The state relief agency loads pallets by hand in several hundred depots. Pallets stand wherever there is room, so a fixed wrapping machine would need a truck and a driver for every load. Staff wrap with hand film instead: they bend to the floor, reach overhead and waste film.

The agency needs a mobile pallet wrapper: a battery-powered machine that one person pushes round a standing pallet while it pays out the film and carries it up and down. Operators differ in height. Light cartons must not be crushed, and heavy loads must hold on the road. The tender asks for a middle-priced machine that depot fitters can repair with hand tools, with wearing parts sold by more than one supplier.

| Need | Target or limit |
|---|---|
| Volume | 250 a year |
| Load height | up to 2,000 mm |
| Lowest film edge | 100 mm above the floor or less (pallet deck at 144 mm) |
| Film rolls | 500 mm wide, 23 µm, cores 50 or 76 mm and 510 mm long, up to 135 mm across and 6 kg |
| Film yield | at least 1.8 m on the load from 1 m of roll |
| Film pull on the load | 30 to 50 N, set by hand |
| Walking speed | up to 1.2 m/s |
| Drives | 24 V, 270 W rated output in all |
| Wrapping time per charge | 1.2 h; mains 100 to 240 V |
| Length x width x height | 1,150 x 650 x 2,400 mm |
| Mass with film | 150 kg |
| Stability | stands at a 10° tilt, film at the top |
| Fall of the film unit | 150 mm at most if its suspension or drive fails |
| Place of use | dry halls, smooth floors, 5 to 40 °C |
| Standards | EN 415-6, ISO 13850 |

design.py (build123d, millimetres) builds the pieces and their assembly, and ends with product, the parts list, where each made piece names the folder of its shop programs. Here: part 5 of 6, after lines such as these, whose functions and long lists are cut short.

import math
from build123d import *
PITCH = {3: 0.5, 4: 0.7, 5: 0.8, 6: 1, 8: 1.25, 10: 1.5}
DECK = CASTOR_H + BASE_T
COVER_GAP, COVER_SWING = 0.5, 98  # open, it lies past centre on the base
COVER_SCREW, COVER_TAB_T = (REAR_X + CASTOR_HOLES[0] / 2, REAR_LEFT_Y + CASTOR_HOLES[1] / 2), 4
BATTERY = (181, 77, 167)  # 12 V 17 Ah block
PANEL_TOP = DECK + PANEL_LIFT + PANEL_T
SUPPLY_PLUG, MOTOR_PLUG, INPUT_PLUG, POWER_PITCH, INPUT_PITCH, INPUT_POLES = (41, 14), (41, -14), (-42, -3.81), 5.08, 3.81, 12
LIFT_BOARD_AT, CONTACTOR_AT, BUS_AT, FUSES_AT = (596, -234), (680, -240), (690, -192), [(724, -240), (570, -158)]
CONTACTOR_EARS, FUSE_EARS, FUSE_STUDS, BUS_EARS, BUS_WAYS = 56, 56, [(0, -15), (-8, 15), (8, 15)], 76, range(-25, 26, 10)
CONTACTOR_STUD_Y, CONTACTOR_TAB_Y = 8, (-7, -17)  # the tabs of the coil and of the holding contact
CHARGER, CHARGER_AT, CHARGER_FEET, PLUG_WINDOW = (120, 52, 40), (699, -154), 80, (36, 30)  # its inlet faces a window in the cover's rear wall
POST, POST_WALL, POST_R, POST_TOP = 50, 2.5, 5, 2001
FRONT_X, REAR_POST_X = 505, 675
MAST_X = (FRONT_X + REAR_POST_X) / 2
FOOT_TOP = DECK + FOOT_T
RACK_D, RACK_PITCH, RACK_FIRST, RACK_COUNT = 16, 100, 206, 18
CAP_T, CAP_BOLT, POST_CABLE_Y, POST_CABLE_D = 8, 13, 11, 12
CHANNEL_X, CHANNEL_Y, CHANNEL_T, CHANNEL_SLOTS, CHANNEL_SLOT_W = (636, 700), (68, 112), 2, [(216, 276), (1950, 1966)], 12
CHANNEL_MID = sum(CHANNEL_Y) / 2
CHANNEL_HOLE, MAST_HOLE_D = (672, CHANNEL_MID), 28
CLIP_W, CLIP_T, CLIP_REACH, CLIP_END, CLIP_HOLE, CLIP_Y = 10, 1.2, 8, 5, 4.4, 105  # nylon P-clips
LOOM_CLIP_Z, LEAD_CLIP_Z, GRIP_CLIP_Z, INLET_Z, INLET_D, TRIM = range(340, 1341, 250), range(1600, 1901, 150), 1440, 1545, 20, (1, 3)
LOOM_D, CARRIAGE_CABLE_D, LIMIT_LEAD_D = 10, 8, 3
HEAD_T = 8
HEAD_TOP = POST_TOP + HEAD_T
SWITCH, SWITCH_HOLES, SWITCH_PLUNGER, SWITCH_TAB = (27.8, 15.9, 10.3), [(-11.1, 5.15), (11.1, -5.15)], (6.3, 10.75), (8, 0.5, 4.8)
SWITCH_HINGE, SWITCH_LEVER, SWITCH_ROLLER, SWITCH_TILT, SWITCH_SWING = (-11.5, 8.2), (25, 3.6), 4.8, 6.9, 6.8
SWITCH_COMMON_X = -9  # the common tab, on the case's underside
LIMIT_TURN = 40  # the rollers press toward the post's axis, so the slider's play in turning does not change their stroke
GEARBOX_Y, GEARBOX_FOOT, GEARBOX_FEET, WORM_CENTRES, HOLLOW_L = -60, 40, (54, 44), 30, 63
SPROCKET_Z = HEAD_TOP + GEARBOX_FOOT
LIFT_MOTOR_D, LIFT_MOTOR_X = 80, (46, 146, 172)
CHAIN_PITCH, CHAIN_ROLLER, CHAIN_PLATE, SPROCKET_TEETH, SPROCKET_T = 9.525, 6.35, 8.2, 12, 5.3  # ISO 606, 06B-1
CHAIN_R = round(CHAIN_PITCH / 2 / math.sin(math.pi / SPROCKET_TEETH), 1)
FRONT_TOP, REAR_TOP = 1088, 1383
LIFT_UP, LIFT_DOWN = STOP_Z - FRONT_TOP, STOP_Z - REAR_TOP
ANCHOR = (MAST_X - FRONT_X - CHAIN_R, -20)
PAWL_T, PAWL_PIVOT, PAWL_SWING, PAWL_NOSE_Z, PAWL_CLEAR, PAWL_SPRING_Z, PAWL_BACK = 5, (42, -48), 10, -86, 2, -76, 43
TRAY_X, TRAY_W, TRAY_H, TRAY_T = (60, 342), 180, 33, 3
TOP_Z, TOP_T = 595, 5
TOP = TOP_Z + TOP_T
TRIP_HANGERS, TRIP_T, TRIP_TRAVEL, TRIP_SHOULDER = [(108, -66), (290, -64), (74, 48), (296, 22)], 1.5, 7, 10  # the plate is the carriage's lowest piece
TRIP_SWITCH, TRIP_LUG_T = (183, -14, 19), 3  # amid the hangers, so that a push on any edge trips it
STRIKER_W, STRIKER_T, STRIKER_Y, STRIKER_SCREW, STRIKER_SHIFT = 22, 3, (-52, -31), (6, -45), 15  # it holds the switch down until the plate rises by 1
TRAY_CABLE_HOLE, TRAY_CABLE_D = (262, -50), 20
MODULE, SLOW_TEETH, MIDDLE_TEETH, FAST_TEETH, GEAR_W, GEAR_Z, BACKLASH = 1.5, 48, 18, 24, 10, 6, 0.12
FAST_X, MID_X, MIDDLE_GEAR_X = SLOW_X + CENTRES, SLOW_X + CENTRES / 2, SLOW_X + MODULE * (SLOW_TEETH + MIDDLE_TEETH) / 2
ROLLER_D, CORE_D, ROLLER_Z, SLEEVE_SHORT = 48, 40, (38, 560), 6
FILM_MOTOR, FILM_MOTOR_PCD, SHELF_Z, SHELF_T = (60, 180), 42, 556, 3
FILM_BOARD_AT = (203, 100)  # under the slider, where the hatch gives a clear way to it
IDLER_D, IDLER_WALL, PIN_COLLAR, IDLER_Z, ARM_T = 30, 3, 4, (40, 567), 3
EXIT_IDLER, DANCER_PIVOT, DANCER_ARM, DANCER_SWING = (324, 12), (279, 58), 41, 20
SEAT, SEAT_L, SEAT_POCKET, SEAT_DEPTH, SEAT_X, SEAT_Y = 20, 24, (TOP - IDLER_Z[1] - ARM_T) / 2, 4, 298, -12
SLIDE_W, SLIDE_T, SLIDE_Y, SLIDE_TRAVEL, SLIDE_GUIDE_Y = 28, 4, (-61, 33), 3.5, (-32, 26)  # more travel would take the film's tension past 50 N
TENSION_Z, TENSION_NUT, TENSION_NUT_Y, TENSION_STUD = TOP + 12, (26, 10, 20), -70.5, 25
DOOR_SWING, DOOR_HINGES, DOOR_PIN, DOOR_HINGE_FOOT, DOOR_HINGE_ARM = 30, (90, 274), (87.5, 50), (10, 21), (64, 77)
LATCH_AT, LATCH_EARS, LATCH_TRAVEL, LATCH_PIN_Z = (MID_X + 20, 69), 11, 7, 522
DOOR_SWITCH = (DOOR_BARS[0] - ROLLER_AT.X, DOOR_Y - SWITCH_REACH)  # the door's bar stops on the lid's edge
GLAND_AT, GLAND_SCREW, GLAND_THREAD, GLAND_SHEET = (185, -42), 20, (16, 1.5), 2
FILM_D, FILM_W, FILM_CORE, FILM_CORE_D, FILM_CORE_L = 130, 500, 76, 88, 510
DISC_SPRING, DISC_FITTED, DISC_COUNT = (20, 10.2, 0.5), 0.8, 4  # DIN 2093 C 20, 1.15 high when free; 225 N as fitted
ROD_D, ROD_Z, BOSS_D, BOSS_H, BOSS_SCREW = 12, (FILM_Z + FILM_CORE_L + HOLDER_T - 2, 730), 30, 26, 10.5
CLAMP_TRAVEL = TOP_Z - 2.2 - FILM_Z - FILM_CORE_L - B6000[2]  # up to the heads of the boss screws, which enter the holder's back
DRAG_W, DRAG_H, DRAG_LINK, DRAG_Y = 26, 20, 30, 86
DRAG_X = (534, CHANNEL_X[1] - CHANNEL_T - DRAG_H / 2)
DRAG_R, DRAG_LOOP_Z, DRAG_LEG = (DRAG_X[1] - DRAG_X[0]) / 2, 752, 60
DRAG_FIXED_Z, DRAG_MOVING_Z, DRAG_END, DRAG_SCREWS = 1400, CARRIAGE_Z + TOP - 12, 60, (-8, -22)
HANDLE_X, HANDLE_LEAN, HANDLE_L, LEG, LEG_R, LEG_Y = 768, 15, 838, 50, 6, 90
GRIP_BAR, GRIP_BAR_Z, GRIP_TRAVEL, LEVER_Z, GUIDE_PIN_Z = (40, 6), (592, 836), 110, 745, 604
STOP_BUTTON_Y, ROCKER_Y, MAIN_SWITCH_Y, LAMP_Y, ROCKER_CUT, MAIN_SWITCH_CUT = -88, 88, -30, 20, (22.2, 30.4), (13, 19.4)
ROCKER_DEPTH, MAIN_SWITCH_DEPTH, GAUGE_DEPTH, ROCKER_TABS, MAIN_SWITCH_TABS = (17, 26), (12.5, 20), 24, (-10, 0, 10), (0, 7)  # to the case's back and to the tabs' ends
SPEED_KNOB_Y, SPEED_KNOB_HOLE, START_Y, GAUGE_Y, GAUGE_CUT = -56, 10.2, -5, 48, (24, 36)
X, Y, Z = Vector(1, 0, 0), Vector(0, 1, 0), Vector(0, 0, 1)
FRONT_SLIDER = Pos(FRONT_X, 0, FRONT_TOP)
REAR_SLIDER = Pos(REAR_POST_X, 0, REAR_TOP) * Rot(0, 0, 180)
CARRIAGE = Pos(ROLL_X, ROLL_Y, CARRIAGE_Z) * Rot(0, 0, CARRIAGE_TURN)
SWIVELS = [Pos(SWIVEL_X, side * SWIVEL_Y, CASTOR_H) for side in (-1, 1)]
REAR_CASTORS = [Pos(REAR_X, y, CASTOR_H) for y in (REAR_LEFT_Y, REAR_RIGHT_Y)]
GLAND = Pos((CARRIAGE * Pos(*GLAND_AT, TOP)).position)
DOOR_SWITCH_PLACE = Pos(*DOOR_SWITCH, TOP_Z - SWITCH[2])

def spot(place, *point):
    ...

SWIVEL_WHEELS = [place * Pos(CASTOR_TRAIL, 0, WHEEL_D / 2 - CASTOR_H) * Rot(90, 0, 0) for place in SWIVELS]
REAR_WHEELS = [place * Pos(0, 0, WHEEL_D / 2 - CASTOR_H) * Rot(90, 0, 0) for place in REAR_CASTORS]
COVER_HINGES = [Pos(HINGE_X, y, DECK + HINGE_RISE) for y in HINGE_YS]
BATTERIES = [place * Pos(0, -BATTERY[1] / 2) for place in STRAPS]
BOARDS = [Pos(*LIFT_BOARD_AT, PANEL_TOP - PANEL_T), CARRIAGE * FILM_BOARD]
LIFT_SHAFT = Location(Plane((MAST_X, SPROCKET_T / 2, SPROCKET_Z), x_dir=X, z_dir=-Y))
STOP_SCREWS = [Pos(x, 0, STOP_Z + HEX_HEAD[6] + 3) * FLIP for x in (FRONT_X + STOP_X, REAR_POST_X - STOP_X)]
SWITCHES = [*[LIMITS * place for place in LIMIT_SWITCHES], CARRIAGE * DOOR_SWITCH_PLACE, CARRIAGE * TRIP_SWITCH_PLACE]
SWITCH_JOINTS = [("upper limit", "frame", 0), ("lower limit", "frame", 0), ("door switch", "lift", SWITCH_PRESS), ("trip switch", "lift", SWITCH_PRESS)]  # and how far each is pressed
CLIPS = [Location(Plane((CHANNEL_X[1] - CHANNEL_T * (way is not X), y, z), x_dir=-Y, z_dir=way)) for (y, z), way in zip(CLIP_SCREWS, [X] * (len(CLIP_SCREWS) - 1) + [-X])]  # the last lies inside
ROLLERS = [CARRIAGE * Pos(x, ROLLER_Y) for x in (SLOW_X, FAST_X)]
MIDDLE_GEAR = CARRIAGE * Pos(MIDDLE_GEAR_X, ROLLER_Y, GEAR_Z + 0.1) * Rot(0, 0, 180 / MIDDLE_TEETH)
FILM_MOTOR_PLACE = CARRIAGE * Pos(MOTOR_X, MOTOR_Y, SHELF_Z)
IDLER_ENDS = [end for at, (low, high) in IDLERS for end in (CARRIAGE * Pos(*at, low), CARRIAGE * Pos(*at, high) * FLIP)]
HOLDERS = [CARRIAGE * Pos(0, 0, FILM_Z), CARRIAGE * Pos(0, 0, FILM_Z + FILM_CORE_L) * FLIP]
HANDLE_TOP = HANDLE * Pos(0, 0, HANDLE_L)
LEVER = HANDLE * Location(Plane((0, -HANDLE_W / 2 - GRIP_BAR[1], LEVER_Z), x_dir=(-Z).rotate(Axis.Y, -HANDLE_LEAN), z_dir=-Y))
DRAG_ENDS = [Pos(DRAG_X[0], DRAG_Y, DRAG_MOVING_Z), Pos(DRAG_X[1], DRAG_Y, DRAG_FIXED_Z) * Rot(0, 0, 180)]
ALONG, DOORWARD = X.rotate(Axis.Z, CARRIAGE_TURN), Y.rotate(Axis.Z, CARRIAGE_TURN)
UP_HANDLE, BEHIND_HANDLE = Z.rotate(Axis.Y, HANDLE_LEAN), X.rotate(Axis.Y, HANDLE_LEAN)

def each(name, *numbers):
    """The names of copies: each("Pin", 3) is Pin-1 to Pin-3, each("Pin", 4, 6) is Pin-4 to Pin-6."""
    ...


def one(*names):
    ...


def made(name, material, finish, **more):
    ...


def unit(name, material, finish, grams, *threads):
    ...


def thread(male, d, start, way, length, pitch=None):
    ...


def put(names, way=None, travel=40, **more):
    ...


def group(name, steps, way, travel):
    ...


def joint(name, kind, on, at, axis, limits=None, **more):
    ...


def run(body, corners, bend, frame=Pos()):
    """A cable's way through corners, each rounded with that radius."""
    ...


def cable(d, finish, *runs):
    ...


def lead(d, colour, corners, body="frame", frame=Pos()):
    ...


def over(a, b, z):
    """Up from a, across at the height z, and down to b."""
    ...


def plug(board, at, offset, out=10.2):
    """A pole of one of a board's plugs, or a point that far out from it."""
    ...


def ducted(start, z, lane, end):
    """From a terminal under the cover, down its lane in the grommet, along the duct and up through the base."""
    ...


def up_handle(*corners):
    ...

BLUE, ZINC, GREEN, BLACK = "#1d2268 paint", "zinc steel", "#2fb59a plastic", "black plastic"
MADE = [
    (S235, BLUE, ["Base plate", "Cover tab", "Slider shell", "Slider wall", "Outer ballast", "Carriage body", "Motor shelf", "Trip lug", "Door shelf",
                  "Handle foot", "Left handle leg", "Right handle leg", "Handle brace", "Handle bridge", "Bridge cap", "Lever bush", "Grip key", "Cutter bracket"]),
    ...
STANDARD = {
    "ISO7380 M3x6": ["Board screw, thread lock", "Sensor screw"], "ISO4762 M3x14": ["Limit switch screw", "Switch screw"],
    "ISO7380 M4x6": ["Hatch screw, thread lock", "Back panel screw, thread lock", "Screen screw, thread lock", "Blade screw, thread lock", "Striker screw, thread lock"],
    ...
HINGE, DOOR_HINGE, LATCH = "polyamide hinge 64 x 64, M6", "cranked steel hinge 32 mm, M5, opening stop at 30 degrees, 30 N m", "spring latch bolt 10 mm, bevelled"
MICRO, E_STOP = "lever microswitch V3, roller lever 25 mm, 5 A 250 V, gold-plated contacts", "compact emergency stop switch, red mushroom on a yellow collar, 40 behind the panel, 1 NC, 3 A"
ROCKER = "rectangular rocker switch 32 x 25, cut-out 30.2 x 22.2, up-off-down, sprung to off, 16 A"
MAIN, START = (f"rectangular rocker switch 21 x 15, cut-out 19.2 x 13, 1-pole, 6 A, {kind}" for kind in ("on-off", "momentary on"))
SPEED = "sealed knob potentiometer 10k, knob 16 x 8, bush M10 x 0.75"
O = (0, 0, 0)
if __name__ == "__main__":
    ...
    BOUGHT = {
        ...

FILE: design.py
        "Roller pulley": unit("timing pulley HTD 5M, 32 teeth, 9 mm belt, bore 14, keyway 5", "aluminium", "aluminium", 65, thread(False, 4, (7, 0, 3.5), X, 6)),
        "Pulley set screw": unit("set screw M4 x 5, cup point, thread lock", "steel", "blackened steel", 0.4, thread(True, 4, O, Z, 5)),
        "Belt": unit("timing belt HTD 5M, 9 wide, endless, 275 long", "rubber", "black rubber", 9),
        "Door hinge foot": unit(DOOR_HINGE, "steel", ZINC, 80), "Door hinge leaf": unit(DOOR_HINGE, "steel", ZINC, 45),
        "Latch body": unit(LATCH, "aluminium", "aluminium", 70, *[thread(False, 4, (k * LATCH_EARS, 0, IDLER_Z[1]), -Z, 10) for k in (-1, 1)]), "Latch bolt": unit(LATCH, "steel", ZINC, 52),
        "Dancer bush": unit("flanged plain bush 8 x 10 x 5.5, flange 15, plastic", "acetal (POM)", "grey plastic", 0.4),
        "Dancer sensor": unit("Hall angle sensor 5 V, analogue, flanged, zero and span programmable through its output", "PA6", BLACK, 12),
        "Dancer magnet": unit("ring magnet 6 x 2 x 3, magnetised across, neodymium", "neodymium magnet", "nickel", 0.57),
        "Tension knob": unit("seven-lobed hand knob 32 with a 25 long M6 screw", "steel", BLACK, 24, thread(True, 6, O, Z, TENSION_STUD)),
        "Clamp knob": unit("seven-lobed hand knob 32 with a 16 long M6 screw", "steel", BLACK, 18, thread(True, 6, O, Z, 16)),
        "Ball knob": unit("ball knob 20 mm, M6 x 10 stud, black", "bakelite", BLACK, 8, thread(True, 6, O, -Z, 10)),
        "Film roll": {**unit("stretch film roll 500 wide, 23 um, on a 76 x 510 core", "LDPE", "white plastic", 4000), "prop": True},
        "Tube plug": unit("flush tube plug for 50 x 40 x 2", "LDPE", BLACK, 7), "Rubber grip": unit("rubber hand grip 32 x 115 for a 25 tube", "rubber", "black rubber", 45),
        "Clamp lever": unit("adjustable clamping lever M8 x 20, lever 78 mm", "zinc", BLACK, 110, thread(True, 8, O, -Z, 20)),
        "Emergency stop body": unit(E_STOP, "PA6", "yellow plastic", 30, thread(True, 22, O, -Z, 14, 1.5)), "Emergency stop button": unit(E_STOP, "PA6", "red plastic", 12),
        "Emergency stop nut": unit(E_STOP, "PA6", "grey plastic", 3, thread(False, 22, O, Z, 6, 1.5)),
        "Lift switch": unit(ROCKER, "PA6", BLACK, 12), "Lift switch rocker": unit(ROCKER, "PA6", BLACK, 3), "Main switch": unit(MAIN, "PA6", BLACK, 4), "Main switch rocker": unit(MAIN, "PA6", BLACK, 1),
        "Start switch": unit(START, "PA6", BLACK, 4), "Start switch rocker": unit(START, "PA6", BLACK, 1), "Charge lamp": unit("LED pilot lamp 8 mm, 24 V, snap-in", "PC", "green plastic", 3),
        "Battery gauge": unit("discharge indicator 24 V, bar of LEDs, with a 1 A cut-off relay, snap-in, cut-out 36 x 24", "ABS", BLACK, 25),
        "Speed control": unit(SPEED, "brass", ZINC, 5, thread(True, 10, O, -Z, 8, 0.75)), "Speed knob": unit(SPEED, "PA6", BLACK, 2), "Speed control nut": unit(SPEED, "brass", ZINC, 1, thread(False, 10, O, -Z, 2.5, 0.75)),
        "Cutter blade": unit("film cutter blade 44 x 20 x 0.6, two holes, ground edge", "stainless steel 420", "steel", 4),
    }

    def idler_parts(k):
        """What turns with idler k, and what it turns on."""
        ends = (2 * k - 1, 2 * k)
        return [f"Idler-{k}" if k < 5 else "Exit idler-1", *each("Idler bearing outer", *ends)], [name for piece in ("Idler pin", "Idler bearing inner", "Idler screw, thread lock") for name in each(piece, *ends)]

    def slider_parts(k):
        return [f"{piece}-{k}" for piece in ("Slider shell", "Slider wall", "Upper guide", "Lower guide", "Pawl pin", "Pawl spring")] + each("Pawl lug", 2 * k - 1, 2 * k) + [
            name for piece in ("Tie rod", "Lid bolt, thread lock", "Lug screw, thread lock") for name in each(piece, 4 * k - 3, 4 * k)]

    def roller_parts(k):
        return [f"{piece}-{k}" for piece in ("Roller core", "Roller rubber", "Gear spacer", "Gear key", "Gear washer", "Gear screw, thread lock", "Roller bearing inner")] + [f"Roller bearing inner-{k + 2}"]

    def idler_steps(k, way, travel):
        low, high = 2 * k - 1, 2 * k
        steps = [put(idler_parts(k)[0][:1])]
        for n, side in ((low, -Z), (high, Z)):
            steps += [put(f"Idler bearing inner-{n}|Idler bearing outer-{n}", side, 15), put(f"Idler pin-{n}", side, 15)]
        return group(f"idler {k}", steps, way, travel)

    def slider_steps(k, out):
        catch = [put(f"Pawl lug-{2 * k - 1}"), put(f"Pawl pin-{k}", -out.cross(-Z), 40), put(f"Pawl-{k}", -out.cross(-Z), 40), put(f"Pawl lug-{2 * k}", -out.cross(-Z), 40), put(f"Pawl spring-{k}", out, 20)]
        return [put(f"Slider shell-{k}"), put(f"Slider wall-{k}", out, 20), {"group": f"pawl {k}", "steps": catch}, put(f"@pawl {k}", path=[list(-out * 3), [0, 0, 110]]),
                put(each("Lug screw, thread lock", 4 * k - 3, 4 * k), out, 20), put(f"Lower guide-{k}", -Z, 20), put(each("Tie rod", 4 * k - 3, 4 * k), Z, 320)]

    def holder_steps(k, side):
        return [put(f"Idler bearing inner-{10 + k}|Idler bearing outer-{10 + k}", side, 20)]

    def limit_steps(k, bracket, way):
        front = -Y.rotate(Axis.Z, LIMIT_TURN)
        return group(f"limit {k}", [put(bracket), put(f"Microswitch-{k}|Microswitch lever-{k}", front), put(each("Limit switch screw", 2 * k - 1, 2 * k), front)], way, 50)

    UPPER_HOLDER, ROLL_CLAMP = ["Upper roll holder-1", "Idler bearing outer-12"], one("Clamp rod", "Ball knob") + ["Idler bearing inner-12", "Holder washer-2", "Holder screw, thread lock-2"]
    CARRIAGE_STEPS = [
        put("Carriage tray-1"), put(each("Tray clinch nut", 2), ALONG, 10), put(each("Hinge clinch nut", 5, 8), -DOORWARD, 10), put("Trip lug-1", -Z),
        *group("body", [put("Carriage body-1"), put(each("Body clinch nut", 8), DOORWARD, 10), put(each("Side clinch nut", 2), ALONG, 10), put("Motor shelf-1", DOORWARD, 80), put(each("Carriage nut", 4), DOORWARD, 80)], Z, 40),
        put("Tray grommet-1", Z, 10), put(each("Trip hanger", 2), -Z), put(each("Trip plate screw", 2), Z),
        put("Film motor-1|Film motor shaft-1", path=[[0, 0, -35], list(DOORWARD * 120)]), put("Jack tab-1", Z), put(each("Film motor screw, thread lock", 4), Z), put("Motor pulley-1", Z), put("Pulley set screw-1", ALONG, 10),
        put("Pillar-1|Pillar-3", Z, 30),
        *group("screen", [put("Screen-1"), put(each("Screen clinch nut", 2), DOORWARD, 10), put(each("Board standoff", 5, 8), DOORWARD, 15), put("Driver board-2", -DOORWARD), put(each("Board screw, thread lock", 5, 8), -DOORWARD)], DOORWARD, 120),
        put(each("Screen screw, thread lock", 2), -ALONG), put(each("Screen screw, thread lock", 3, 4), -DOORWARD), put("Pillar-2", Z, 30), put(each("Pillar screw, thread lock", 3), -Z),
        put(each("Trip hanger", 3, 4), -Z), put(each("Trip plate screw", 3, 4), Z), put("Microswitch-4|Microswitch lever-4", -Z), put(each("Switch screw", 3, 4), -DOORWARD, 20),
        *group("lower bearings", [put("Bearing plate-1"), put(each("Bearing dowel", 2), Z, 15), *[put(f"Roller bearing inner-{k}|Roller bearing outer-{k}", Z, 15) for k in (1, 2)]], -Z, 40), put(each("Lower bearing screw, thread lock", 2), Z),
        *[step for k, gear in ((1, "Slow gear-1"), (2, "Fast gear-1")) for step in (
            *group(f"roller {k}", [put(f"Roller core-{k}"), put(f"Roller rubber-{k}", in_place="poured")], Z, 45),
            put(f"Gear spacer-{k}", -Z), put(f"Gear key-{k}", -Z), put(gear, -Z), put(f"Gear washer-{k}", -Z), put(f"Gear screw, thread lock-{k}", -Z))],
        put("Middle gear washer-1", -Z), *group("middle gear", [put("Middle gear-1"), put("Middle gear bush-1", Z, 15)], -Z, 30), put("Middle gear pin-1", -Z),
        put("Pulley key-1", DOORWARD, 10), put("Roller pulley-1", Z), put("Pulley set screw-2", ALONG, 10),
        put("Belt-1", in_place="wound"),  # the belt is laid round the roller's pulley, then slid down onto the open top of the motor's, with the motor forward; the jack screw tightens it once the lid is on
        *[put(f"Roller bearing inner-{k}|Roller bearing outer-{k}", Z, 15) for k in (3, 4)],
        put("Dancer bush-1", Z), put("Dancer sensor-1", -Z), put(each("Sensor screw", 2), -Z),
        *group("dancer", [put("Dancer shaft-1"), put("Dancer arm-1", -Z), put("Dancer arm-2", Z), *group("magnet", [put("Magnet carrier-1"), put("Dancer magnet-1", -Z)], -Z, 15), put("Spring seat-1", Z), put("Seat screw, thread lock-1", -Z), put("Dancer stop, thread lock-1", Z),
                          *idler_steps(4, ALONG, 40), put("Idler screw, thread lock-7", -Z), put("Idler screw, thread lock-8", Z)], Z, 20),
        *idler_steps(5, ALONG, 40), put("Idler screw, thread lock-9", -Z),
        *group("door", [put("Door-1"), put(each("Door clinch nut", 4) + each("Hinge clinch nut", 4), -DOORWARD, 10), put(each("Door shelf", 2), -DOORWARD), put(each("Nip guard", 2), -DOORWARD, 80),
                        put("Latch body-1|Latch bolt-1", -DOORWARD, 80), put(each("Latch screw, thread lock", 2), Z),
                        *[step for k in (1, 2, 3) for step in idler_steps(k, -DOORWARD, 40)], put([f"Idler screw, thread lock-{n}" for n in (1, 3, 5)], -Z), put([f"Idler screw, thread lock-{n}" for n in (2, 4, 6)], Z),
                        put(each("Door bar", 2), DOORWARD), put(each("Door bar screw, thread lock", 4), DOORWARD),
                        *[put(f"Door hinge foot-{k}|Door hinge leaf-{k}", DOORWARD) for k in (1, 2)], put(each("Door hinge screw, thread lock", 4), DOORWARD)], DOORWARD, 120),
        put(each("Door hinge screw, thread lock", 5, 8), DOORWARD), put("Dancer spring-1", path=[list(-DOORWARD * 5), [0, 0, 40]]),
        *group("lid", [put("Carriage lid-1"), put("Dancer bush-2", -Z), put("Clamp boss-1", Z), put(each("Boss screw", 2), -Z), put("Tension nut-1", Z), put(each("Tension nut screw", 2), -Z),
                       put("Microswitch-3|Microswitch lever-3", -Z), put(each("Switch screw", 2), -Z), put("Belt guard-1", -Z), put(each("Belt guard screw, thread lock", 2), Z),
                       *group("top bearing plate", [put("Top bearing plate-1"), put(each("Bearing dowel", 3, 4), Z, 15)], -Z, 20), put(each("Lid block", 2), -Z),
                       put(each("Upper bearing screw, thread lock", 2) + each("Lid block screw, thread lock", 2), Z)], Z, 50),
        put(each("Pillar screw, thread lock", 4, 6) + ["Idler screw, thread lock-10"], Z),
        put("Back panel-1", -DOORWARD), put(each("Back panel screw, thread lock", 4) + each("Lid tie screw, thread lock", 2) + one("Jack screw, nylon patch"), -DOORWARD),
        {"group": "tension slide", "steps": [put("Tension slide-1"), put("Spring seat-2", -Z), put("Seat screw, thread lock-2", Z)]}, put("@tension slide", path=[list(-DOORWARD * 4.2), [0, 0, 40]]),
        put(each("Slide shim", 2), Z), put(each("Slide guide screw", 2), Z),
        *group("upper holder", [put("Upper roll holder-1"), *holder_steps(2, Z), put("Clamp rod-1", Z), put("Holder washer-2", -Z), put("Holder screw, thread lock-2", -Z)], -Z, 220),
        put("Ball knob-1", Z),
        *group("lower holder", [put("Roll holder-1"), put("Roll brake lining-1", Z), *holder_steps(1, -Z), put("Roll pin-1", -Z), put("Roll brake washer-1", Z), *[put(name, Z) for name in each("Disc spring", DISC_COUNT)],
                                put("Holder washer-1", Z), put("Holder screw, thread lock-1", Z), put("Holder bracket-1", -Z), put("Roll pin screw, thread lock-1", -Z)], -ALONG, 40),
        put(each("Holder bracket screw, thread lock", 2), -ALONG),
        {"group": "trip plate", "steps": [put("Trip plate-1"), put("Trip striker-1", Z), put(each("Striker screw, thread lock", 2), -Z)]},
        put("@trip plate", path=[list(-DOORWARD * STRIKER_SHIFT), [0, 0, -60]]), put(each("Trip hanger screw, thread lock", 4), -Z),
        put(each("Carriage arm", 2), -DOORWARD), put(each("Carriage bolt, thread lock", 4), -DOORWARD),
        *group("front slider", [*slider_steps(1, X), put("Upper guide-1", Z), put("Limit cam-1", X), put(each("Cam screw, thread lock", 2), X)], -DOORWARD, 180), put(each("Arm bolt, thread lock", 4), -Z), put(each("Lid bolt, thread lock", 4), Z),
    ]
    CLIP_NUTS, CLIP_FIXINGS = each("Channel clinch nut", len(CLIPS)), each("Clip screw, nylon patch", len(CLIPS))
    ORDER = [
        put("Base plate-1"), put(each("Mast cable bush", 2) + each("Handle cable bush", 2) + one("Feed cable bush"), -Z),
        put("Cable duct-1", -Z), put(each("Duct screw, thread lock", 4), -Z),  # the base lies on its back, and the harness is laid in the duct
        *[put(f"Swivel castor plate-{k}|Swivel castor fork-{k}|Front wheel-{k}|Front tread-{k}", -Z) for k in (1, 2)],
        put("Fixed castor bracket-1|Rear wheel-1|Rear tread-1|Brake pedal-1", -Z), put("Fixed castor bracket-2|Rear wheel-2|Rear tread-2", -Z), put(each("Castor bolt, thread lock", 8), -Z, 14),
        *group("mast", [put("Mast foot-1"), put(each("Post", 2), Z), *group("channel", [put("Channel-1"), put(each("Stay nut", 2), -Y, 10), put(CLIP_NUTS[:-1], -X, 10), put(CLIP_NUTS[-1:], X, 10)], Z, 40), put(each("Post cap", 2), Z)], Z, 40),
        put(one("Foot slot trim", "Head slot trim", "Channel grommet"), X, 10),
        put(each("Mast bolt, thread lock", 6), Z), put("Foot buffer-1", Z), *limit_steps(2, "Foot limit bracket-1", Z), put(each("Foot limit screw, thread lock", 2), Z),
        *group("counterweight", [*slider_steps(2, -X), put(each("Guide washer", 4), -Z), put(each("Guide bolt, thread lock", 4), -Z), put("Outer ballast-1", -X), put(each("Ballast screw", 4), -X),
                                 *group("ballast", [put("Upper guide-2"), put(each("Ballast sleeve", 4), Z), put("Slider lid-1", Z), put(each("Inner ballast", 2), -Z), put(each("Ballast bolt, thread lock", 4), Z)], Z, 300),
                                 put(each("Lid bolt, thread lock", 5, 8), Z)], Z, 960),
        *group("carriage", CARRIAGE_STEPS, Z, 1420),
        *group("head", [put("Head plate-1"), put("Lift gearbox-1|Lift gearbox output-1|Lift motor-1|Lift motor plug-1", Z), put(each("Gearbox bolt", 4), -Z),
                        *group("lift shaft", [put("Lift shaft-1"), put("Lift key-1", Z), put("Sprocket-1", -Y, 120), put("Sprocket spacer-1", -Y, 120), put("Lift key-2", Z)], Y, 120), put("Shaft collar-1", -Y), put("Collar bolt, thread lock-1", -Y),
                        *limit_steps(1, "Limit bracket-1", -Z), put(each("Limit bracket screw, thread lock", 2), -Z),
                        *[step for k in (1, 2) for step in group(f"stop {k}", [put(f"Stop screw-{k}|Stop buffer-{k}"), put(f"Stop nut-{k}", Z)], -Z, 20)]], Z, 40),
        put("Channel stay-1", Y, 150), put(each("Head bolt", 4), Z, 22), put(each("Stay screw", 2), Y),
        put("Motor cable bush-1", Z), put(each("Lift chain end", 2), in_place="threaded"), put("Sprocket guard-1", Y, 80), put(each("Guard screw, thread lock", 2), Z),
        put("Hatch-1", path=[list(-DOORWARD * 20), [0, 0, -160]]), put(each("Hatch screw, thread lock", 4), -DOORWARD),
        *group("chain bracket", [put("Chain bracket-1"), put("Cable chain end-1", X), put(each("Cable chain screw, nylon patch", 2), -X), put(each("Cable chain nut", 2), X)], Z, 120), put(each("Chain bracket screw, thread lock", 2) + one("Cable gland"), Z),
        put("Tension knob-1", path=[list(-DOORWARD * 22), [0, 0, 900]]),
        put("Cable chain end-2", -X, 20), put(each("Cable chain screw, nylon patch", 3, 4), X), put(each("Cable chain nut", 3, 4), -X, 30),
        *[put(name, in_place="threaded") for name in each("Cable chain bend", 2)],  # its links click together round the cable
        put(each("Loom clip", len(LOOM_CLIP_Z)) + each("Lead clip", len(LEAD_CLIP_Z)), X, 20), put(CLIP_FIXINGS[:-1], X, 20), put("Carriage cable clip-1", -X, 20), put(CLIP_FIXINGS[-1:], -X, 20),
        {"group": "handle", "steps": [put("Handle foot-1"), put("Left handle leg-1", Z), put("Lever bush-1", -Y), put("Grip key-1", -Y), put("Handle brace-1", Y), put("Right handle leg-1", Y), put("Handle bridge-1", UP_HANDLE), put("Bridge cap-1", Y), put("Grip tube-2", Y),
                          *group("cutter", [put("Cutter bracket-1"), put(each("Blade clinch nut", 2), -BEHIND_HANDLE, 10)], Y, 40),
                          put("Rubber grip-2", Y, 120), put("Speed control nut-1", -Y, 80), put("Speed control-1|Speed knob-1", UP_HANDLE),
                          put("Emergency stop nut-1", -Y, 50), put("Emergency stop body-1|Emergency stop button-1", UP_HANDLE, 50), put("Tube plug-1", -Y),
                          put("Lift switch-1|Lift switch rocker-1", UP_HANDLE), put("Main switch-1|Main switch rocker-1", UP_HANDLE), put("Start switch-1|Start switch rocker-1", UP_HANDLE),
                          put(one("Charge lamp", "Battery gauge"), UP_HANDLE),
                          *group("left grip", [put("Grip bar-1"), put("Grip tube-1", -Y), put("Rubber grip-1", -Y, 120), put("Grip guide screw, thread lock-1", -Y)], -Y, 20), put("Lever washer-1", -Y), put("Clamp lever-1", -Y),
                          put("Cutter blade-1", BEHIND_HANDLE), put(each("Blade screw, thread lock", 2), BEHIND_HANDLE)]},
        put("@handle", path=[[0, 0, 10], [100, 0, 0]]), put(each("Handle washer", 2), Z), put(each("Handle bolt, thread lock", 2), Z),
        put(each("Plate spacer", 4), Z),
        *group("electrics", [put("Electrical plate-1"), put(each("Plate clinch nut", 8) + each("Board standoff", 4), -Z, 15), put("Grommet-1", Z), put(one("Charger", "Contactor", "Fuse block", "Branch fuse block", "Bus bar"), Z),
                             put(each("Charger screw, nylon patch", 2), -Z), put(each("Component screw, nylon patch", 8), Z), put("Driver board-1", Z), put(each("Board screw, thread lock", 4), Z)], Z, 60), put(each("Plate screw", 4), Z),
        put("Battery tray-1", Z), put("Battery-1", Z), put("Battery-2", Z),
        *[step for k in (1, 2) for step in group(f"strap {k}", [put(f"Battery strap-{k}"), put(f"Battery pad-{k}", -Z)], Z, 180)], put(each("Strap screw, thread lock", 4), Z),
        *group("cover", [put("Cover wrap-1"), put("Cover side-1", -Y), put("Cover side-2", Y), put("Cover tab-1", X), *[put(f"Cover hinge foot-{k}|Cover hinge leaf-{k}", -X) for k in (1, 2)],
                         put(each("Hinge leaf screw", 4), -X), put(each("Hinge nut", 4), X)], Z, 190), put(each("Hinge foot screw", 4), Z), put("Cover thumb screw-1", Z),

        put("Film roll-1", path=[[0, 0, CLAMP_TRAVEL / 2], list(-ALONG * 150)], aside={name: [0, 0, CLAMP_TRAVEL] for name in UPPER_HOLDER + ROLL_CLAMP}), put("Clamp knob-1", -ALONG),
    ]
    BODIES = {
        "frame": one("Base plate"),
        "lift": slider_parts(1) + each("Carriage arm", 2) + each("Arm bolt, thread lock", 4) + each("Switch screw", 4) + each("Microswitch", 3, 4) + one("Limit cam") + each("Cam screw, thread lock", 2)
        + each("Carriage bolt, thread lock", 4) + each("Carriage nut", 4) + each("Pillar", 3) + each("Pillar screw, thread lock", 6) + each("Hatch screw, thread lock", 4) + each("Screen screw, thread lock", 4) + each("Chain bracket screw, thread lock", 2)
        + each("Back panel screw, thread lock", 4) + each("Lid block", 2) + each("Lid block screw, thread lock", 2) + each("Lid tie screw, thread lock", 2) + each("Slide shim", 2) + each("Disc spring", DISC_COUNT)
        + each("Tray clinch nut", 2) + each("Body clinch nut", 8) + each("Side clinch nut", 2) + each("Screen clinch nut", 2) + each("Hinge clinch nut", 5, 8) + each("Belt guard screw, thread lock", 2) + each("Cable chain nut", 2)
        + each("Cable chain screw, nylon patch", 2) + each("Bearing dowel", 4) + each("Lower bearing screw, thread lock", 2) + each("Upper bearing screw, thread lock", 2) + each("Roller bearing outer", 4) + each("Film motor screw, thread lock", 4) + idler_parts(5)[1]
        + each("Door hinge foot", 2) + each("Door hinge screw, thread lock", 5, 8) + each("Dancer bush", 2) + each("Sensor screw", 2) + each("Slide guide screw", 2) + each("Tension nut screw", 2)
        + each("Holder bracket screw, thread lock", 2) + each("Boss screw", 2) + each("Board standoff", 5, 8) + each("Board screw, thread lock", 5, 8) + ["Driver board-2", "Idler bearing inner-11"]
        + one("Carriage tray", "Carriage body", "Motor shelf", "Carriage lid", "Hatch", "Screen", "Chain bracket", "Cable gland", "Cable chain end", "Film motor", "Belt", "Dancer sensor", "Dancer spring",
              "Tension nut", "Holder bracket", "Roll pin", "Roll pin screw, thread lock", "Holder washer", "Holder screw, thread lock", "Clamp boss", "Trip lug", "Tray grommet", "Belt guard", "Middle gear pin", "Middle gear washer",
              "Bearing plate", "Top bearing plate", "Back panel", "Jack tab", "Jack screw, nylon patch", "Roll brake washer"),
        "counterweight": slider_parts(2) + one("Slider lid", "Outer ballast") + each("Inner ballast", 2) + [name for piece in ("Guide washer", "Guide bolt, thread lock", "Ballast sleeve", "Ballast bolt, thread lock", "Ballast screw") for name in each(piece, 4)],
        "sprocket": one("Lift gearbox output", "Lift shaft", "Sprocket", "Sprocket spacer", "Shaft collar", "Collar bolt, thread lock") + each("Lift key", 2),
        "carriage pawl": one("Pawl", "Lift chain end"), "counterweight pawl": ["Pawl-2", "Lift chain end-2"], "moving bend": ["Cable chain bend-1"], "fixed bend": ["Cable chain bend-2"],
        "slow roller": roller_parts(1) + one("Slow gear"), "stretch": roller_parts(2) + one("Fast gear", "Roller pulley", "Pulley key") + ["Pulley set screw-2"], "middle gear": one("Middle gear", "Middle gear bush"),
        "film motor": one("Film motor shaft", "Motor pulley", "Pulley set screw"),
        "door": one("Door", "Latch body") + each("Door shelf", 2) + each("Nip guard", 2) + each("Door bar", 2) + each("Door bar screw, thread lock", 4) + each("Door hinge leaf", 2) + each("Door hinge screw, thread lock", 4) + each("Latch screw, thread lock", 2)
        + each("Door clinch nut", 4) + each("Hinge clinch nut", 4) + [name for k in (1, 2, 3) for name in idler_parts(k)[1]],
        "latch": one("Latch bolt"), "dancer": one("Dancer shaft", "Magnet carrier", "Dancer magnet", "Spring seat", "Seat screw, thread lock", "Dancer stop, thread lock") + each("Dancer arm", 2) + idler_parts(4)[1],
        **{f"idler {k}": idler_parts(k)[0] for k in range(1, 6)},
        "tension knob": one("Tension knob"), "tension slide": ["Tension slide-1", "Spring seat-2", "Seat screw, thread lock-2"],
        "trip plate": one("Trip plate", "Trip striker") + each("Striker screw, thread lock", 2) + [name for piece in ("Trip hanger", "Trip hanger screw, thread lock", "Trip plate screw") for name in each(piece, 4)],
        "film roll": one("Roll holder", "Roll brake lining", "Film roll") + ["Idler bearing outer-11"], "upper holder": UPPER_HOLDER, "roll clamp": ROLL_CLAMP, "clamp knob": one("Clamp knob"),
        **{name: [f"Microswitch lever-{k}"] for k, (name, *_) in enumerate(SWITCH_JOINTS, 1)},
        "cover": one("Cover wrap", "Cover tab") + each("Cover side", 2) + each("Cover hinge leaf", 2) + each("Hinge leaf screw", 4) + each("Hinge nut", 4), "cover screw": one("Cover thumb screw"),
        "grip": one("Grip bar", "Grip tube", "Rubber grip", "Grip guide screw, thread lock"), "grip lever": one("Clamp lever", "Lever washer"),
        "stop button": one("Emergency stop button"), "lift rocker": one("Lift switch rocker"), "main rocker": one("Main switch rocker"), "start rocker": one("Start switch rocker"),
        "speed knob": one("Speed knob"), "brake": one("Brake pedal"),
        **{name: members for k, side in ((1, "left"), (2, "right")) for name, members in (
            (f"{side} swivel", [f"Swivel castor fork-{k}"]), (f"{side} front wheel", [f"Front wheel-{k}", f"Front tread-{k}"]), (f"{side} rear wheel", [f"Rear wheel-{k}", f"Rear tread-{k}"]))},
    }
    WELDS = [  # MIG fillets; the cover's corners are TIG
        ("Cover wrap-1", one("Cover tab") + each("Cover side", 2)), ("Mast foot-1", each("Post", 2) + one("Channel")), ("Carriage tray-1", one("Carriage body", "Trip lug")),
        ("Carriage body-1", one("Motor shelf") + each("Carriage nut", 4)), ("Door-1", each("Door shelf", 2) + each("Nip guard", 2)), ("Dancer shaft-1", each("Dancer arm", 2)), ("Grip bar-1", one("Grip tube")), ("Left handle leg-1", one("Lever bush", "Grip key")),
        ("Bridge cap-1", ["Handle bridge-1", "Grip tube-2"]), ("Right handle leg-1", one("Cutter bracket")), *[(leg, one("Handle foot", "Handle brace", "Handle bridge")) for leg in one("Left handle leg", "Right handle leg")],
        *[pair for k in (1, 2) for pair in ((f"Post-{k}", [f"Post cap-{k}"]), (f"Slider shell-{k}", [f"Slider wall-{k}"]))],
    ]
    PRESSED = [  # the bearings' inner rings are a push fit on their seats
        *[(f"Idler bearing outer-{n}", idler_parts((n + 1) // 2)[0][0]) for n in range(1, 11)], *[(f"Idler bearing inner-{n}", f"Idler pin-{n}") for n in range(1, 11)], ("Middle gear bush-1", "Middle gear-1"),
        *[pair for k in (1, 2) for pair in ((f"Roller bearing inner-{k + 2}", f"Roller core-{k}"), (f"Roller bearing inner-{k}", f"Roller core-{k}"), (f"Rubber grip-{k}", f"Grip tube-{k}"),
                                            (f"Pawl pin-{k}", f"Pawl lug-{2 * k - 1}"), (f"Pawl pin-{k}", f"Pawl lug-{2 * k}"))],
        ("Idler bearing outer-11", "Roll holder-1"), ("Idler bearing outer-12", "Upper roll holder-1"), ("Idler bearing inner-11", "Roll pin-1"),
        ("Dancer bush-1", "Carriage tray-1"), ("Dancer bush-2", "Carriage lid-1"), ("Tube plug-1", "Handle bridge-1"),
        *[(name, f"{sheet}-1") for sheet, names in (
            ("Bearing plate", each("Bearing dowel", 2)), ("Top bearing plate", each("Bearing dowel", 3, 4)), ("Channel", each("Stay nut", 2) + CLIP_NUTS),
            ("Electrical plate", each("Plate clinch nut", 8) + each("Board standoff", 4)), ("Screen", each("Screen clinch nut", 2) + each("Board standoff", 5, 8)),
            ("Carriage tray", each("Tray clinch nut", 2) + each("Hinge clinch nut", 5, 8)), ("Carriage body", each("Body clinch nut", 8) + each("Side clinch nut", 2)),
            ("Door", each("Door clinch nut", 4) + each("Hinge clinch nut", 4)), ("Cutter bracket", each("Blade clinch nut", 2))) for name in names],
    ]
    SNAPPED = [
        *[(name, "Base plate-1") for name in each("Mast cable bush", 2) + each("Handle cable bush", 2) + one("Feed cable bush")], ("Motor cable bush-1", "Post cap-2"),
        *[(name, "Handle bridge-1") for name in one("Lift switch", "Main switch", "Start switch", "Charge lamp", "Battery gauge")],
    ]
    ARREST = lambda top: (RACK_FIRST - top - PAWL_NOSE_Z) % RACK_PITCH  # so far below a hole of the rack a pawl stands
    JOINTS = [
        joint("lift", "slide", "frame", FRONT_SLIDER.position, Z, (-LIFT_DOWN, LIFT_UP)),
        joint("counterweight", "slide", "frame", REAR_SLIDER.position, Z, (-LIFT_UP, LIFT_DOWN)),
        joint("sprocket", "hinge", "frame", LIFT_SHAFT.position, Y),
        joint("moving bend", "cord", "lift", spot(DRAG_ENDS[0], 0, 0, -DRAG_END - 15), -Z, (-LIFT_DOWN / 2, LIFT_UP / 2)),
        joint("fixed bend", "cord", "frame", spot(DRAG_ENDS[1], 0, 0, -DRAG_END - 15), -Z, (-LIFT_UP / 2, LIFT_DOWN / 2)),
        joint("carriage pawl", "hinge", "lift", spot(FRONT_SLIDER, PAWL_PIVOT[0], 0, PAWL_PIVOT[1]), Y, (0, PAWL_SWING), after={"lift": ARREST(FRONT_TOP)}, holds_by="load"),
        joint("counterweight pawl", "hinge", "counterweight", spot(REAR_SLIDER, PAWL_PIVOT[0], 0, PAWL_PIVOT[1]), -Y, (0, PAWL_SWING), after={"lift": -ARREST(REAR_TOP)}, holds_by="load"),
        # rollers, idlers and roll count positive as they pass the film on
        *[joint(name, "hinge", "lift", place.position, -Z) for name, place in (("stretch", ROLLERS[1]), ("slow roller", ROLLERS[0]), ("middle gear", MIDDLE_GEAR), ("film motor", FILM_MOTOR_PLACE))],
        joint("door", "hinge", "lift", spot(CARRIAGE, MID_X, *DOOR_PIN), -ALONG, (0, DOOR_SWING), after={"latch": LATCH_TRAVEL}, holds_by=["Latch bolt-1", "Carriage lid-1"]),
        joint("latch", "slide", "door", spot(CARRIAGE, *LATCH_AT, LATCH_PIN_Z), -Z, (0, LATCH_TRAVEL), holds_by=["Latch bolt-1", "Latch body-1"]),
        joint("dancer", "hinge", "lift", spot(CARRIAGE, *DANCER_PIVOT, TRAY_H), -Z, (0, DANCER_SWING)),
        *[joint(f"idler {k}", "hinge", on, IDLER_ENDS[2 * k - 2].position, -Z if on == "dancer" else Z) for k, on in enumerate(("door", "door", "door", "dancer", "lift"), 1)],
        joint("tension knob", "screw", "lift", spot(CARRIAGE, SEAT_X, TENSION_NUT_Y, TENSION_Z), DOORWARD, (0, 360 * SLIDE_TRAVEL / PITCH[6]), pitch=PITCH[6]),
        joint("tension slide", "slide", "lift", spot(CARRIAGE, SEAT_X, 0, TOP), DOORWARD, (0, SLIDE_TRAVEL)),
        joint("trip plate", "slide", "lift", spot(CARRIAGE, sum(TRAY_X) / 2, 0, 0), Z, (0, TRIP_TRAVEL), holds_by="load"),
        joint("film roll", "hinge", "lift", HOLDERS[0].position, -Z),
        joint("clamp knob", "screw", "lift", spot(CARRIAGE, -ROD_D / 2, 0, TOP + BOSS_H / 2 + 4), -ALONG, (0, 360 * (BOSS_D - ROD_D) / 2 / PITCH[6]), pitch=PITCH[6], comes_out=True),
        joint("roll clamp", "slide", "lift", spot(CARRIAGE, 0, 0, TOP), Z, (0, CLAMP_TRAVEL), after={"clamp knob": 360}, holds_by=["Clamp knob-1", "Clamp rod-1"]),
        joint("upper holder", "hinge", "roll clamp", HOLDERS[1].position, -Z),
        *[joint(name, "hinge", on, spot(place, *SWITCH_HINGE, SWITCH[2] / 2), spot(place, 0, 0, -1) - place.position, (-pressed, SWITCH_SWING - pressed)) for place, (name, on, pressed) in zip(SWITCHES, SWITCH_JOINTS)],
        joint("cover screw", "screw", "frame", (*COVER_SCREW, DECK), Z, (0, 360 * 8 / PITCH[8]), pitch=PITCH[8], comes_out=True),
        joint("cover", "hinge", "frame", COVER_HINGES[0].position, -Y, (0, COVER_SWING), after={"cover screw": 360 * 8 / PITCH[8]}, holds_by="hand"),
        joint("grip lever", "screw", "frame", LEVER.position, -Y, (0, 90), pitch=PITCH[8]),  # a quarter turn frees the grip; turned on, it comes out
        joint("grip", "slide", "frame", LEVER.position, UP_HANDLE, (0, GRIP_TRAVEL), after={"grip lever": 90}, holds_by=["Lever washer-1", "Grip bar-1"]),
        joint("stop button", "slide", "frame", spot(HANDLE_TOP, 0, STOP_BUTTON_Y, 0), -UP_HANDLE, (0, 5)),
        joint("lift rocker", "hinge", "frame", spot(HANDLE_TOP, 0, ROCKER_Y, 1), BEHIND_HANDLE, (-6, 6)), joint("main rocker", "hinge", "frame", spot(HANDLE_TOP, 0, MAIN_SWITCH_Y, 1), BEHIND_HANDLE, (-6, 6)),
        joint("start rocker", "hinge", "frame", spot(HANDLE_TOP, 0, START_Y, 1), BEHIND_HANDLE, (0, 6)), joint("speed knob", "hinge", "frame", spot(HANDLE_TOP, 0, SPEED_KNOB_Y, 0), -UP_HANDLE, (-135, 135)),
        joint("brake", "hinge", "frame", spot(REAR_CASTORS[0], 24, 0, -13), Y, (0, 14), holds_by=["Brake pedal-1", "Fixed castor bracket-1"]),
        *[hinge for k, side in enumerate(("left", "right")) for hinge in (
            joint(f"{side} swivel", "hinge", "frame", SWIVELS[k].position, Z), joint(f"{side} front wheel", "hinge", f"{side} swivel", SWIVEL_WHEELS[k].position, Y), joint(f"{side} rear wheel", "hinge", "frame", REAR_WHEELS[k].position, Y))],
    ]

    # Rails: 24 V from two 12 V 17 Ah blocks in series, 20 A fuse, 2.5 mm2, 15 A at full load; the charger gives 27.6 V 2 A behind the 5 A fuse and lights the lamp.
    #   The contactor feeds two 10 A branch fuses, one for each board, 1.5 mm2. Every return has its own screw on the bus bar, so a board's plug carries one motor and one wire a pole.
    #   Coil circuit, 0.2 A: 5 A fuse, emergency stop, main switch, the gauge's cut-off relay (it opens at 22 V), start switch beside the contactor's holding contact, coil, door switch.
    #   The door switch (NO tab from the coil, common tab to the bus bar) lies on the coil's 0 V side, so no short in the carriage cable can feed the coil past the stop button.
    #   So the stop button, an open door or a flat battery cuts both drives, and they stay off until the start switch is pressed.
    #   Each board has a 15 A fuse and makes its own 5 V, 0.1 A, for its controller and inputs. Its three plugs differ in pitch: supply 5.08, motor 7.62, inputs 3.81.
    # Lift board: lift motor, 7 A and 12 A peak, from its H-bridge through the rear post; the worm holds the carriage without a brake.
    #   Inputs: up-down rocker through the right leg; speed control (30 to 57 mm/s, which sets the film's overlap) through the left leg; upper and lower limit switches (NC), the upper one up the channel's back;
    #   trip switch (NO, held shut by the plate's weight) through the carriage cable, in series with the lower limit. An open limit or trip switch blocks its half bridge by a transistor, past the controller.
    # Film board: film motor, 8 A and 12 A peak, from its H-bridge; its supply is the carriage cable, 2 x 1.5 + 4 x 0.5 mm2, in the cable chain.
    #   Input: dancer angle sensor (5 V, signal, 0 V), which sets the film's speed, up to 1.4 m/s. It is taught 0.5 V and 4.5 V on the dancer's two stops, so the magnet needs no clocking.
    #   A wire link from the upper limit's pole to 0 V frees the forward half bridge.
    CHAIN_END_Z = ANCHOR[1] + 5 * CHAIN_PITCH + CHAIN_PLATE / 2
    over_sprocket = [["sprocket" if a == math.pi / 2 else "frame", [MAST_X - CHAIN_R * math.cos(a), 0, SPROCKET_Z + CHAIN_R * math.sin(a)], [math.sin(a), 0, math.cos(a)]] for a in (0, math.pi / 2, math.pi)]
    round_loop = [["fixed bend" if a < 2 else "moving bend", [sum(DRAG_X) / 2 + DRAG_R * math.cos(a), DRAG_Y, DRAG_LOOP_Z - DRAG_R * math.sin(a)], [-math.sin(a), 0, -math.cos(a)]] for a in (k * math.pi / 4 for k in range(5))]
    loop_top, end_foot = DRAG_LOOP_Z + DRAG_LEG + DRAG_H / 2, DRAG_END + 15
    (link_a, plus), (minus, link_b) = [[tuple(spot(place, k * (BATTERY[0] / 2 - 6), 12 - BATTERY[1] / 2, BATTERY[2] - 7)) for k in (-1, 1)] for place in BATTERIES]
    fuse_in, main_out, small_out, branch_in, lift_out, film_out = [(fx + x, fy + y, PANEL_TOP + 28) for fx, fy in FUSES_AT for x, y in FUSE_STUDS]
    (switched, live), (coil_minus, coil_plus), (hold_out, hold_in) = [[(CONTACTOR_AT[0] + k * 10, CONTACTOR_AT[1] + y, PANEL_TOP + z) for k in (-1, 1)] for y, z in zip((CONTACTOR_STUD_Y, *CONTACTOR_TAB_Y), (56, 54, 54))]
    charger_plus, charger_minus, charger_lamp = [(CHARGER_AT[0] - 52, CHARGER_AT[1] + y, PANEL_TOP + CHARGER[2]) for y in (-16, -6, 12)]
    film_return, lift_return, gauge_return, charger_return, coil_return, battery_return = [(BUS_AT[0] + x, BUS_AT[1], PANEL_TOP + 15) for x in BUS_WAYS]
    supply = lambda board, k, out=10.2: plug(board, SUPPLY_PLUG, k * POWER_PITCH / 2, out)
    pole = lambda board, n, out=7.7: plug(board, INPUT_PLUG, (n - (INPUT_POLES + 1) / 2) * INPUT_PITCH, out)
    on_carriage = lambda *corners: [tuple(spot(CARRIAGE, *corner)) for corner in corners]
    gland, tabs = GLAND.position, [tuple(spot(place, SWITCH[0] / 2 + SWITCH_TAB[0], row, SWITCH[2] / 2)) for place, row in zip(SWITCHES, (4.5, 4.5, -1.5, -1.5))]
    (left_leg, right_leg), inputs_z = [Vector(HANDLE_X, k * LEG_Y) for k in (-1, 1)], FILM_BOARD_AT[1] + INPUT_PLUG[0]

    def to_bridge(start, z, lane, foot, riser, end):
        """From a terminal under the cover, up a leg of the handle and along the bridge to a control's terminal (x, y, depth)."""
        leg, (x, y, depth) = left_leg if riser[1] < 0 else right_leg, end
        return [*ducted(start, z, lane, tuple(leg + Vector(foot))[:2]), *up_handle((*riser, 100), (*riser, HANDLE_L - 34), (x, y, HANDLE_L - 34), (x, y, HANDLE_L - depth))]

    back, loom, lane, held = CHANNEL_X[1], *[spot(CLIPS[k], d / 2 + CLIP_REACH, 0, d / 2 + CLIP_T) for k, d in ((0, LOOM_D), (-2, LIMIT_LEAD_D), (-1, CARRIAGE_CABLE_D))]
    foot_slot, head_slot = (sum(ends) / 2 for ends in CHANNEL_SLOTS)
    up_channel = [(back - 26, CHANNEL_MID, foot_slot - 40), (loom.X + 10, CHANNEL_MID, foot_slot + 10), (loom.X, loom.Y - 1, LOOM_CLIP_Z[0] - 30), (loom.X, loom.Y - 1, LOOM_CLIP_Z[-1] + 30),
                  (back + 26, CHANNEL_MID, INLET_Z - 90), (back + 26, CHANNEL_MID, INLET_Z), (back - 26, CHANNEL_MID, INLET_Z), (back - 26, DRAG_Y, INLET_Z - 52),
                  (held.X, DRAG_Y, GRIP_CLIP_Z + 18), (held.X, DRAG_Y, GRIP_CLIP_Z - 12), (DRAG_X[1], DRAG_Y, DRAG_FIXED_Z + 2), (DRAG_X[1], DRAG_Y, DRAG_FIXED_Z - end_foot)]

    def to_carriage(d, start, *end):
        """From a terminal under the cover, up the channel's back, through the cable chain and the gland, to behind the hatch and on."""
        return cable(d, "light grey plastic", run("frame", [*ducted(start, 262, (-6, 4), (CHANNEL_HOLE[0] - 5, CHANNEL_HOLE[1])), *up_channel], 24), round_loop,
                     run("lift", [(DRAG_X[0], DRAG_Y, DRAG_MOVING_Z - end_foot), (DRAG_X[0], DRAG_Y, gland.Z + 30), (470, 82, gland.Z + 22), (gland.X, gland.Y, gland.Z + 66), *on_carriage((*GLAND_AT, 400)),
                                  plug(BOARDS[1], (SUPPLY_PLUG[0] + 50, SUPPLY_PLUG[1]), 0, 42), *end], 24))

    small_tabs = MAIN_SWITCH_DEPTH[1]
    door_lane_x, door_lane_z, common = 104, TOP_Z - 5, spot(DOOR_SWITCH_PLACE, SWITCH_COMMON_X, -SWITCH[1] / 2 - SWITCH_TAB[0], SWITCH[2] / 2)
    under_lid = [(180, -60, 160), (door_lane_x, -48, 160), (door_lane_x, -48, door_lane_z)]
    to_door_contact = [*on_carriage(*under_lid, (door_lane_x, 52, door_lane_z), (122, 52, door_lane_z), (122, DOOR_SWITCH[1] - 1.5, door_lane_z)), tabs[2]]
    to_door_common = on_carriage(*under_lid, *[(x, common.Y - 20, door_lane_z) for x in (door_lane_x, common.X)], common)
    to_trip_switch = [*on_carriage((200, -66, 160), *[(TRAY_CABLE_HOLE[0] - 3, TRAY_CABLE_HOLE[1] - 3, z) for z in (160, 12)], (230, TRIP_SWITCH[1] - 5, TRIP_SWITCH[2] - 1.5)), tabs[3]]
    CABLES = [
        # the running length of the lift chain, 06B-1
        cable(8, "blackened steel", [["lift", list(spot(FRONT_SLIDER, ANCHOR[0], 0, CHAIN_END_Z)), [0, 0, 1]]], over_sprocket, [["counterweight", list(spot(REAR_SLIDER, ANCHOR[0], 0, CHAIN_END_Z)), [0, 0, -1]]]),
        # the two straight runs of the cable chain
        *[cable(DRAG_H, BLACK, [[body, [x, DRAG_Y, z - end_foot], [0, 0, -1]], [bend, [x, DRAG_Y, loop_top], [0, 0, -1]]])
          for body, bend, x, z in (("frame", "fixed bend", DRAG_X[1], DRAG_FIXED_Z), ("lift", "moving bend", DRAG_X[0], DRAG_MOVING_Z))],
        # power, 2.5 mm2 to the branch fuses and 1.5 mm2 beyond, and the charger's leads
        lead(4, "black", [link_a, (link_a[0] - 20, *link_a[1:]), (link_b[0] - 20, *link_b[1:]), link_b]),
        lead(4, "red", [plus, (plus[0] + 60, *plus[1:]), (*fuse_in[:2], 280), fuse_in]),
        lead(4, "red", over(main_out, live, 226)), lead(4, "red", over(switched, branch_in, 226)),
        lead(4, "black", [minus, (minus[0] + 60, *minus[1:]), (*battery_return[:2], 280), battery_return]),
        lead(3, "red", over(lift_out, supply(BOARDS[0], -1), 204)), lead(3, "black", over(supply(BOARDS[0], 1), lift_return, 200)),
        lead(2.5, "red", over(charger_plus, small_out, 214)), lead(2.5, "black", over(charger_minus, charger_return, 208)),
        # coil circuit, 0.75 mm2
        lead(2.2, "red", [*ducted(small_out, 232, (5, -8), (left_leg.X - 3, left_leg.Y)), *up_handle((-3, STOP_BUTTON_Y, 100), (-3, STOP_BUTTON_Y, HANDLE_L - 40))]),
        lead(2.2, "red", [(0, STOP_BUTTON_Y + 10.5, -28), (0, MAIN_SWITCH_Y, -28), (0, MAIN_SWITCH_Y, -small_tabs)], frame=HANDLE_TOP),
        lead(2.2, "red", over((0, MAIN_SWITCH_Y + MAIN_SWITCH_TABS[1], -small_tabs), (-6, GAUGE_Y - 12, -GAUGE_DEPTH), -31), frame=HANDLE_TOP), lead(2.2, "red", over((6, GAUGE_Y - 12, -GAUGE_DEPTH), (1, START_Y + MAIN_SWITCH_TABS[1], -small_tabs), -31), frame=HANDLE_TOP),
        lead(2.2, "red", to_bridge(hold_in, 238, (1, -9), (3, 3), (5, -75), (6, GAUGE_Y, GAUGE_DEPTH))), lead(2.2, "red", to_bridge(hold_out, 242, (8, -6), (-2, 4), (-5, -75), (-1, START_Y, small_tabs))),
        lead(2.2, "black", to_bridge(gauge_return, 220, (3, 2), (3, 4), (6, 80), (6, GAUGE_Y + 12, GAUGE_DEPTH))), lead(2.2, "red", over(hold_out, coil_plus, 222)),
        # rocker, speed control and lamp
        lead(4, "grey", [*ducted(pole(BOARDS[0], 4), 230, (5, 7), (right_leg.X - 3, right_leg.Y)), *up_handle((0, ROCKER_Y, 100), (0, ROCKER_Y, HANDLE_L - ROCKER_DEPTH[1]))]),
        lead(3.5, "grey", to_bridge(pole(BOARDS[0], 11), 216, (2, -3), (3, -3), (12, -82), (2, SPEED_KNOB_Y, 14))),
        lead(3, "grey", to_bridge(charger_lamp, 212, (0, 9), (3, -4), (0, 80), (0, LAMP_Y, 18))),
        # limit switches
        lead(LIMIT_LEAD_D, "grey", [*ducted(pole(BOARDS[0], 7.5), 236, (8, -2), (678, 93)), (back - 14, CHANNEL_MID + 2, foot_slot - 40), (back + 10, CHANNEL_MID + 2, foot_slot - 20),
                                    (loom.X + 10, loom.Y + 6, foot_slot + 20), (loom.X, loom.Y + 3.4, LOOM_CLIP_Z[0] - 20), (loom.X, loom.Y + 3.4, LOOM_CLIP_Z[-1] + 20),
                                    (back + 5, CLIP_Y + 2, DRAG_FIXED_Z), (back + 5, CLIP_Y + 2, INLET_Z + 20), (lane.X, lane.Y, LEAD_CLIP_Z[0] - 12), (lane.X, lane.Y, LEAD_CLIP_Z[-1] + 15),
                                    (back + 11, CHANNEL_MID, head_slot - 20), (back + 11, CHANNEL_MID, head_slot), (back - 30, CHANNEL_MID, head_slot), (616, 80, POST_TOP - 9),
                                    (607, tabs[0][1], POST_TOP - 9), (*tabs[0][:2], POST_TOP - 9), tabs[0]]),
        lead(LIMIT_LEAD_D, "grey", [*ducted(pole(BOARDS[0], 9.5), 241, (8, 2), (674, 83)), (620, 78, FOOT_TOP + 20), (608, tabs[1][1], FOOT_TOP + 20), (*tabs[1][:2], FOOT_TOP + 20), tabs[1]]),
        # lift motor, 2 x 1.5 mm2
        lead(6, "light grey", [*ducted(plug(BOARDS[0], MOTOR_PLUG, 0), 248, (-5, -5), (REAR_POST_X, 0)), (REAR_POST_X, 0, POST_TOP - 200), (REAR_POST_X, POST_CABLE_Y, POST_TOP - 60), (REAR_POST_X, POST_CABLE_Y, HEAD_TOP + 24),
                               (REAR_POST_X, GEARBOX_Y, SPROCKET_Z - 27), (MAST_X + LIFT_MOTOR_X[1] - 22, GEARBOX_Y, SPROCKET_Z - 27)]),
        # carriage cable: its sheath with the film board's plus, and within it the return, the trip switch's pair and the door switch's two cores
        to_carriage(CARRIAGE_CABLE_D, film_out, supply(BOARDS[1], -1, 42), supply(BOARDS[1], -1)), to_carriage(3, film_return, supply(BOARDS[1], 1, 42), supply(BOARDS[1], 1)),
        to_carriage(2.5, pole(BOARDS[0], 1.5), *to_trip_switch), to_carriage(1.8, coil_minus, *to_door_contact), to_carriage(1.8, coil_return, *to_door_common),
        # in the carriage: film motor, dancer sensor, wire link
        lead(5, "black", [plug(BOARDS[1], MOTOR_PLUG, 0), plug(BOARDS[1], MOTOR_PLUG, 0, 34), plug(BOARDS[1], (SHELF_Z - FILM_MOTOR[1] - FILM_BOARD_AT[1], MOTOR_PLUG[1]), 0, 34)], "lift"),
        lead(3.5, "grey", [*on_carriage((DANCER_PIVOT[0], DANCER_PIVOT[1] - 12, 20), (DANCER_PIVOT[0], 0, 16), (TRAY_CABLE_HOLE[0] + 3, TRAY_CABLE_HOLE[1] + 3, 14), (TRAY_CABLE_HOLE[0] + 3, TRAY_CABLE_HOLE[1] + 3, inputs_z)),
                           pole(BOARDS[1], 11, 34), pole(BOARDS[1], 11)], "lift"),
        lead(1.2, "black", [pole(BOARDS[1], 7), pole(BOARDS[1], 7, 20), pole(BOARDS[1], 2, 20), pole(BOARDS[1], 2)], "lift"),
    ]
    WALK, STRETCH = 560, SLOW_TEETH / FAST_TEETH
    turns = lambda d, stretched: 360 * WALK / (math.pi * d) * stretched / STRETCH
    FILM_OUT = {"roll": WALK, "stretch": turns(ROLLER_D, STRETCH), **dict.fromkeys(("film roll", "upper holder"), turns(FILM_D, 1)),
                **{f"idler {k}": turns(IDLER_D, stretched) for k, stretched in enumerate((1, (1 + STRETCH) / 2, STRETCH, STRETCH, STRETCH), 1)}}
    wrapping = lambda share: {name: round(share * way) for name, way in FILM_OUT.items()}

    PIECES = {name: entry for material, finish, names in MADE for piece in names for name, entry in made(piece, material, finish).items()}
    PIECES["Head plate"]["threads"] = [thread(False, 6, (place.position.X, 0, 0), Z, HEAD_T) for place in STOP_SCREWS]

    product = {
        "name": "Mobile pallet wrapper with powered pre-stretch carriage",
        "yearly": 250,
        "pieces": {**PIECES, **{name: {"bought": size, **({"finish": ZINC} if size.startswith(("ISO4", "ISO7", "ISO10")) else {})} for size, names in STANDARD.items() for name in names}, **BOUGHT},
        "bodies": BODIES,
        "joins": [*[[a, b, "weld"] for a, others in WELDS for b in others], *[[a, b, "press"] for a, b in PRESSED], *[[a, b, "snap"] for a, b in SNAPPED],
                  *[[f"Roller rubber-{k}", f"Roller core-{k}", "overmould"] for k in (1, 2)], ["Dancer magnet-1", "Magnet carrier-1", "glue"], ["Magnet carrier-1", "Dancer shaft-1", "glue"],
                  ["Roll brake lining-1", "Roll holder-1", "glue"], ["Film roll-1", "Roll holder-1", "rests"],
                  *[[f"{soft}-{k}", f"{hard}-{k}", "glue"] for soft, hard in (("Battery pad", "Battery strap"), ("Stop buffer", "Stop screw")) for k in (1, 2)]],
        "joints": JOINTS,
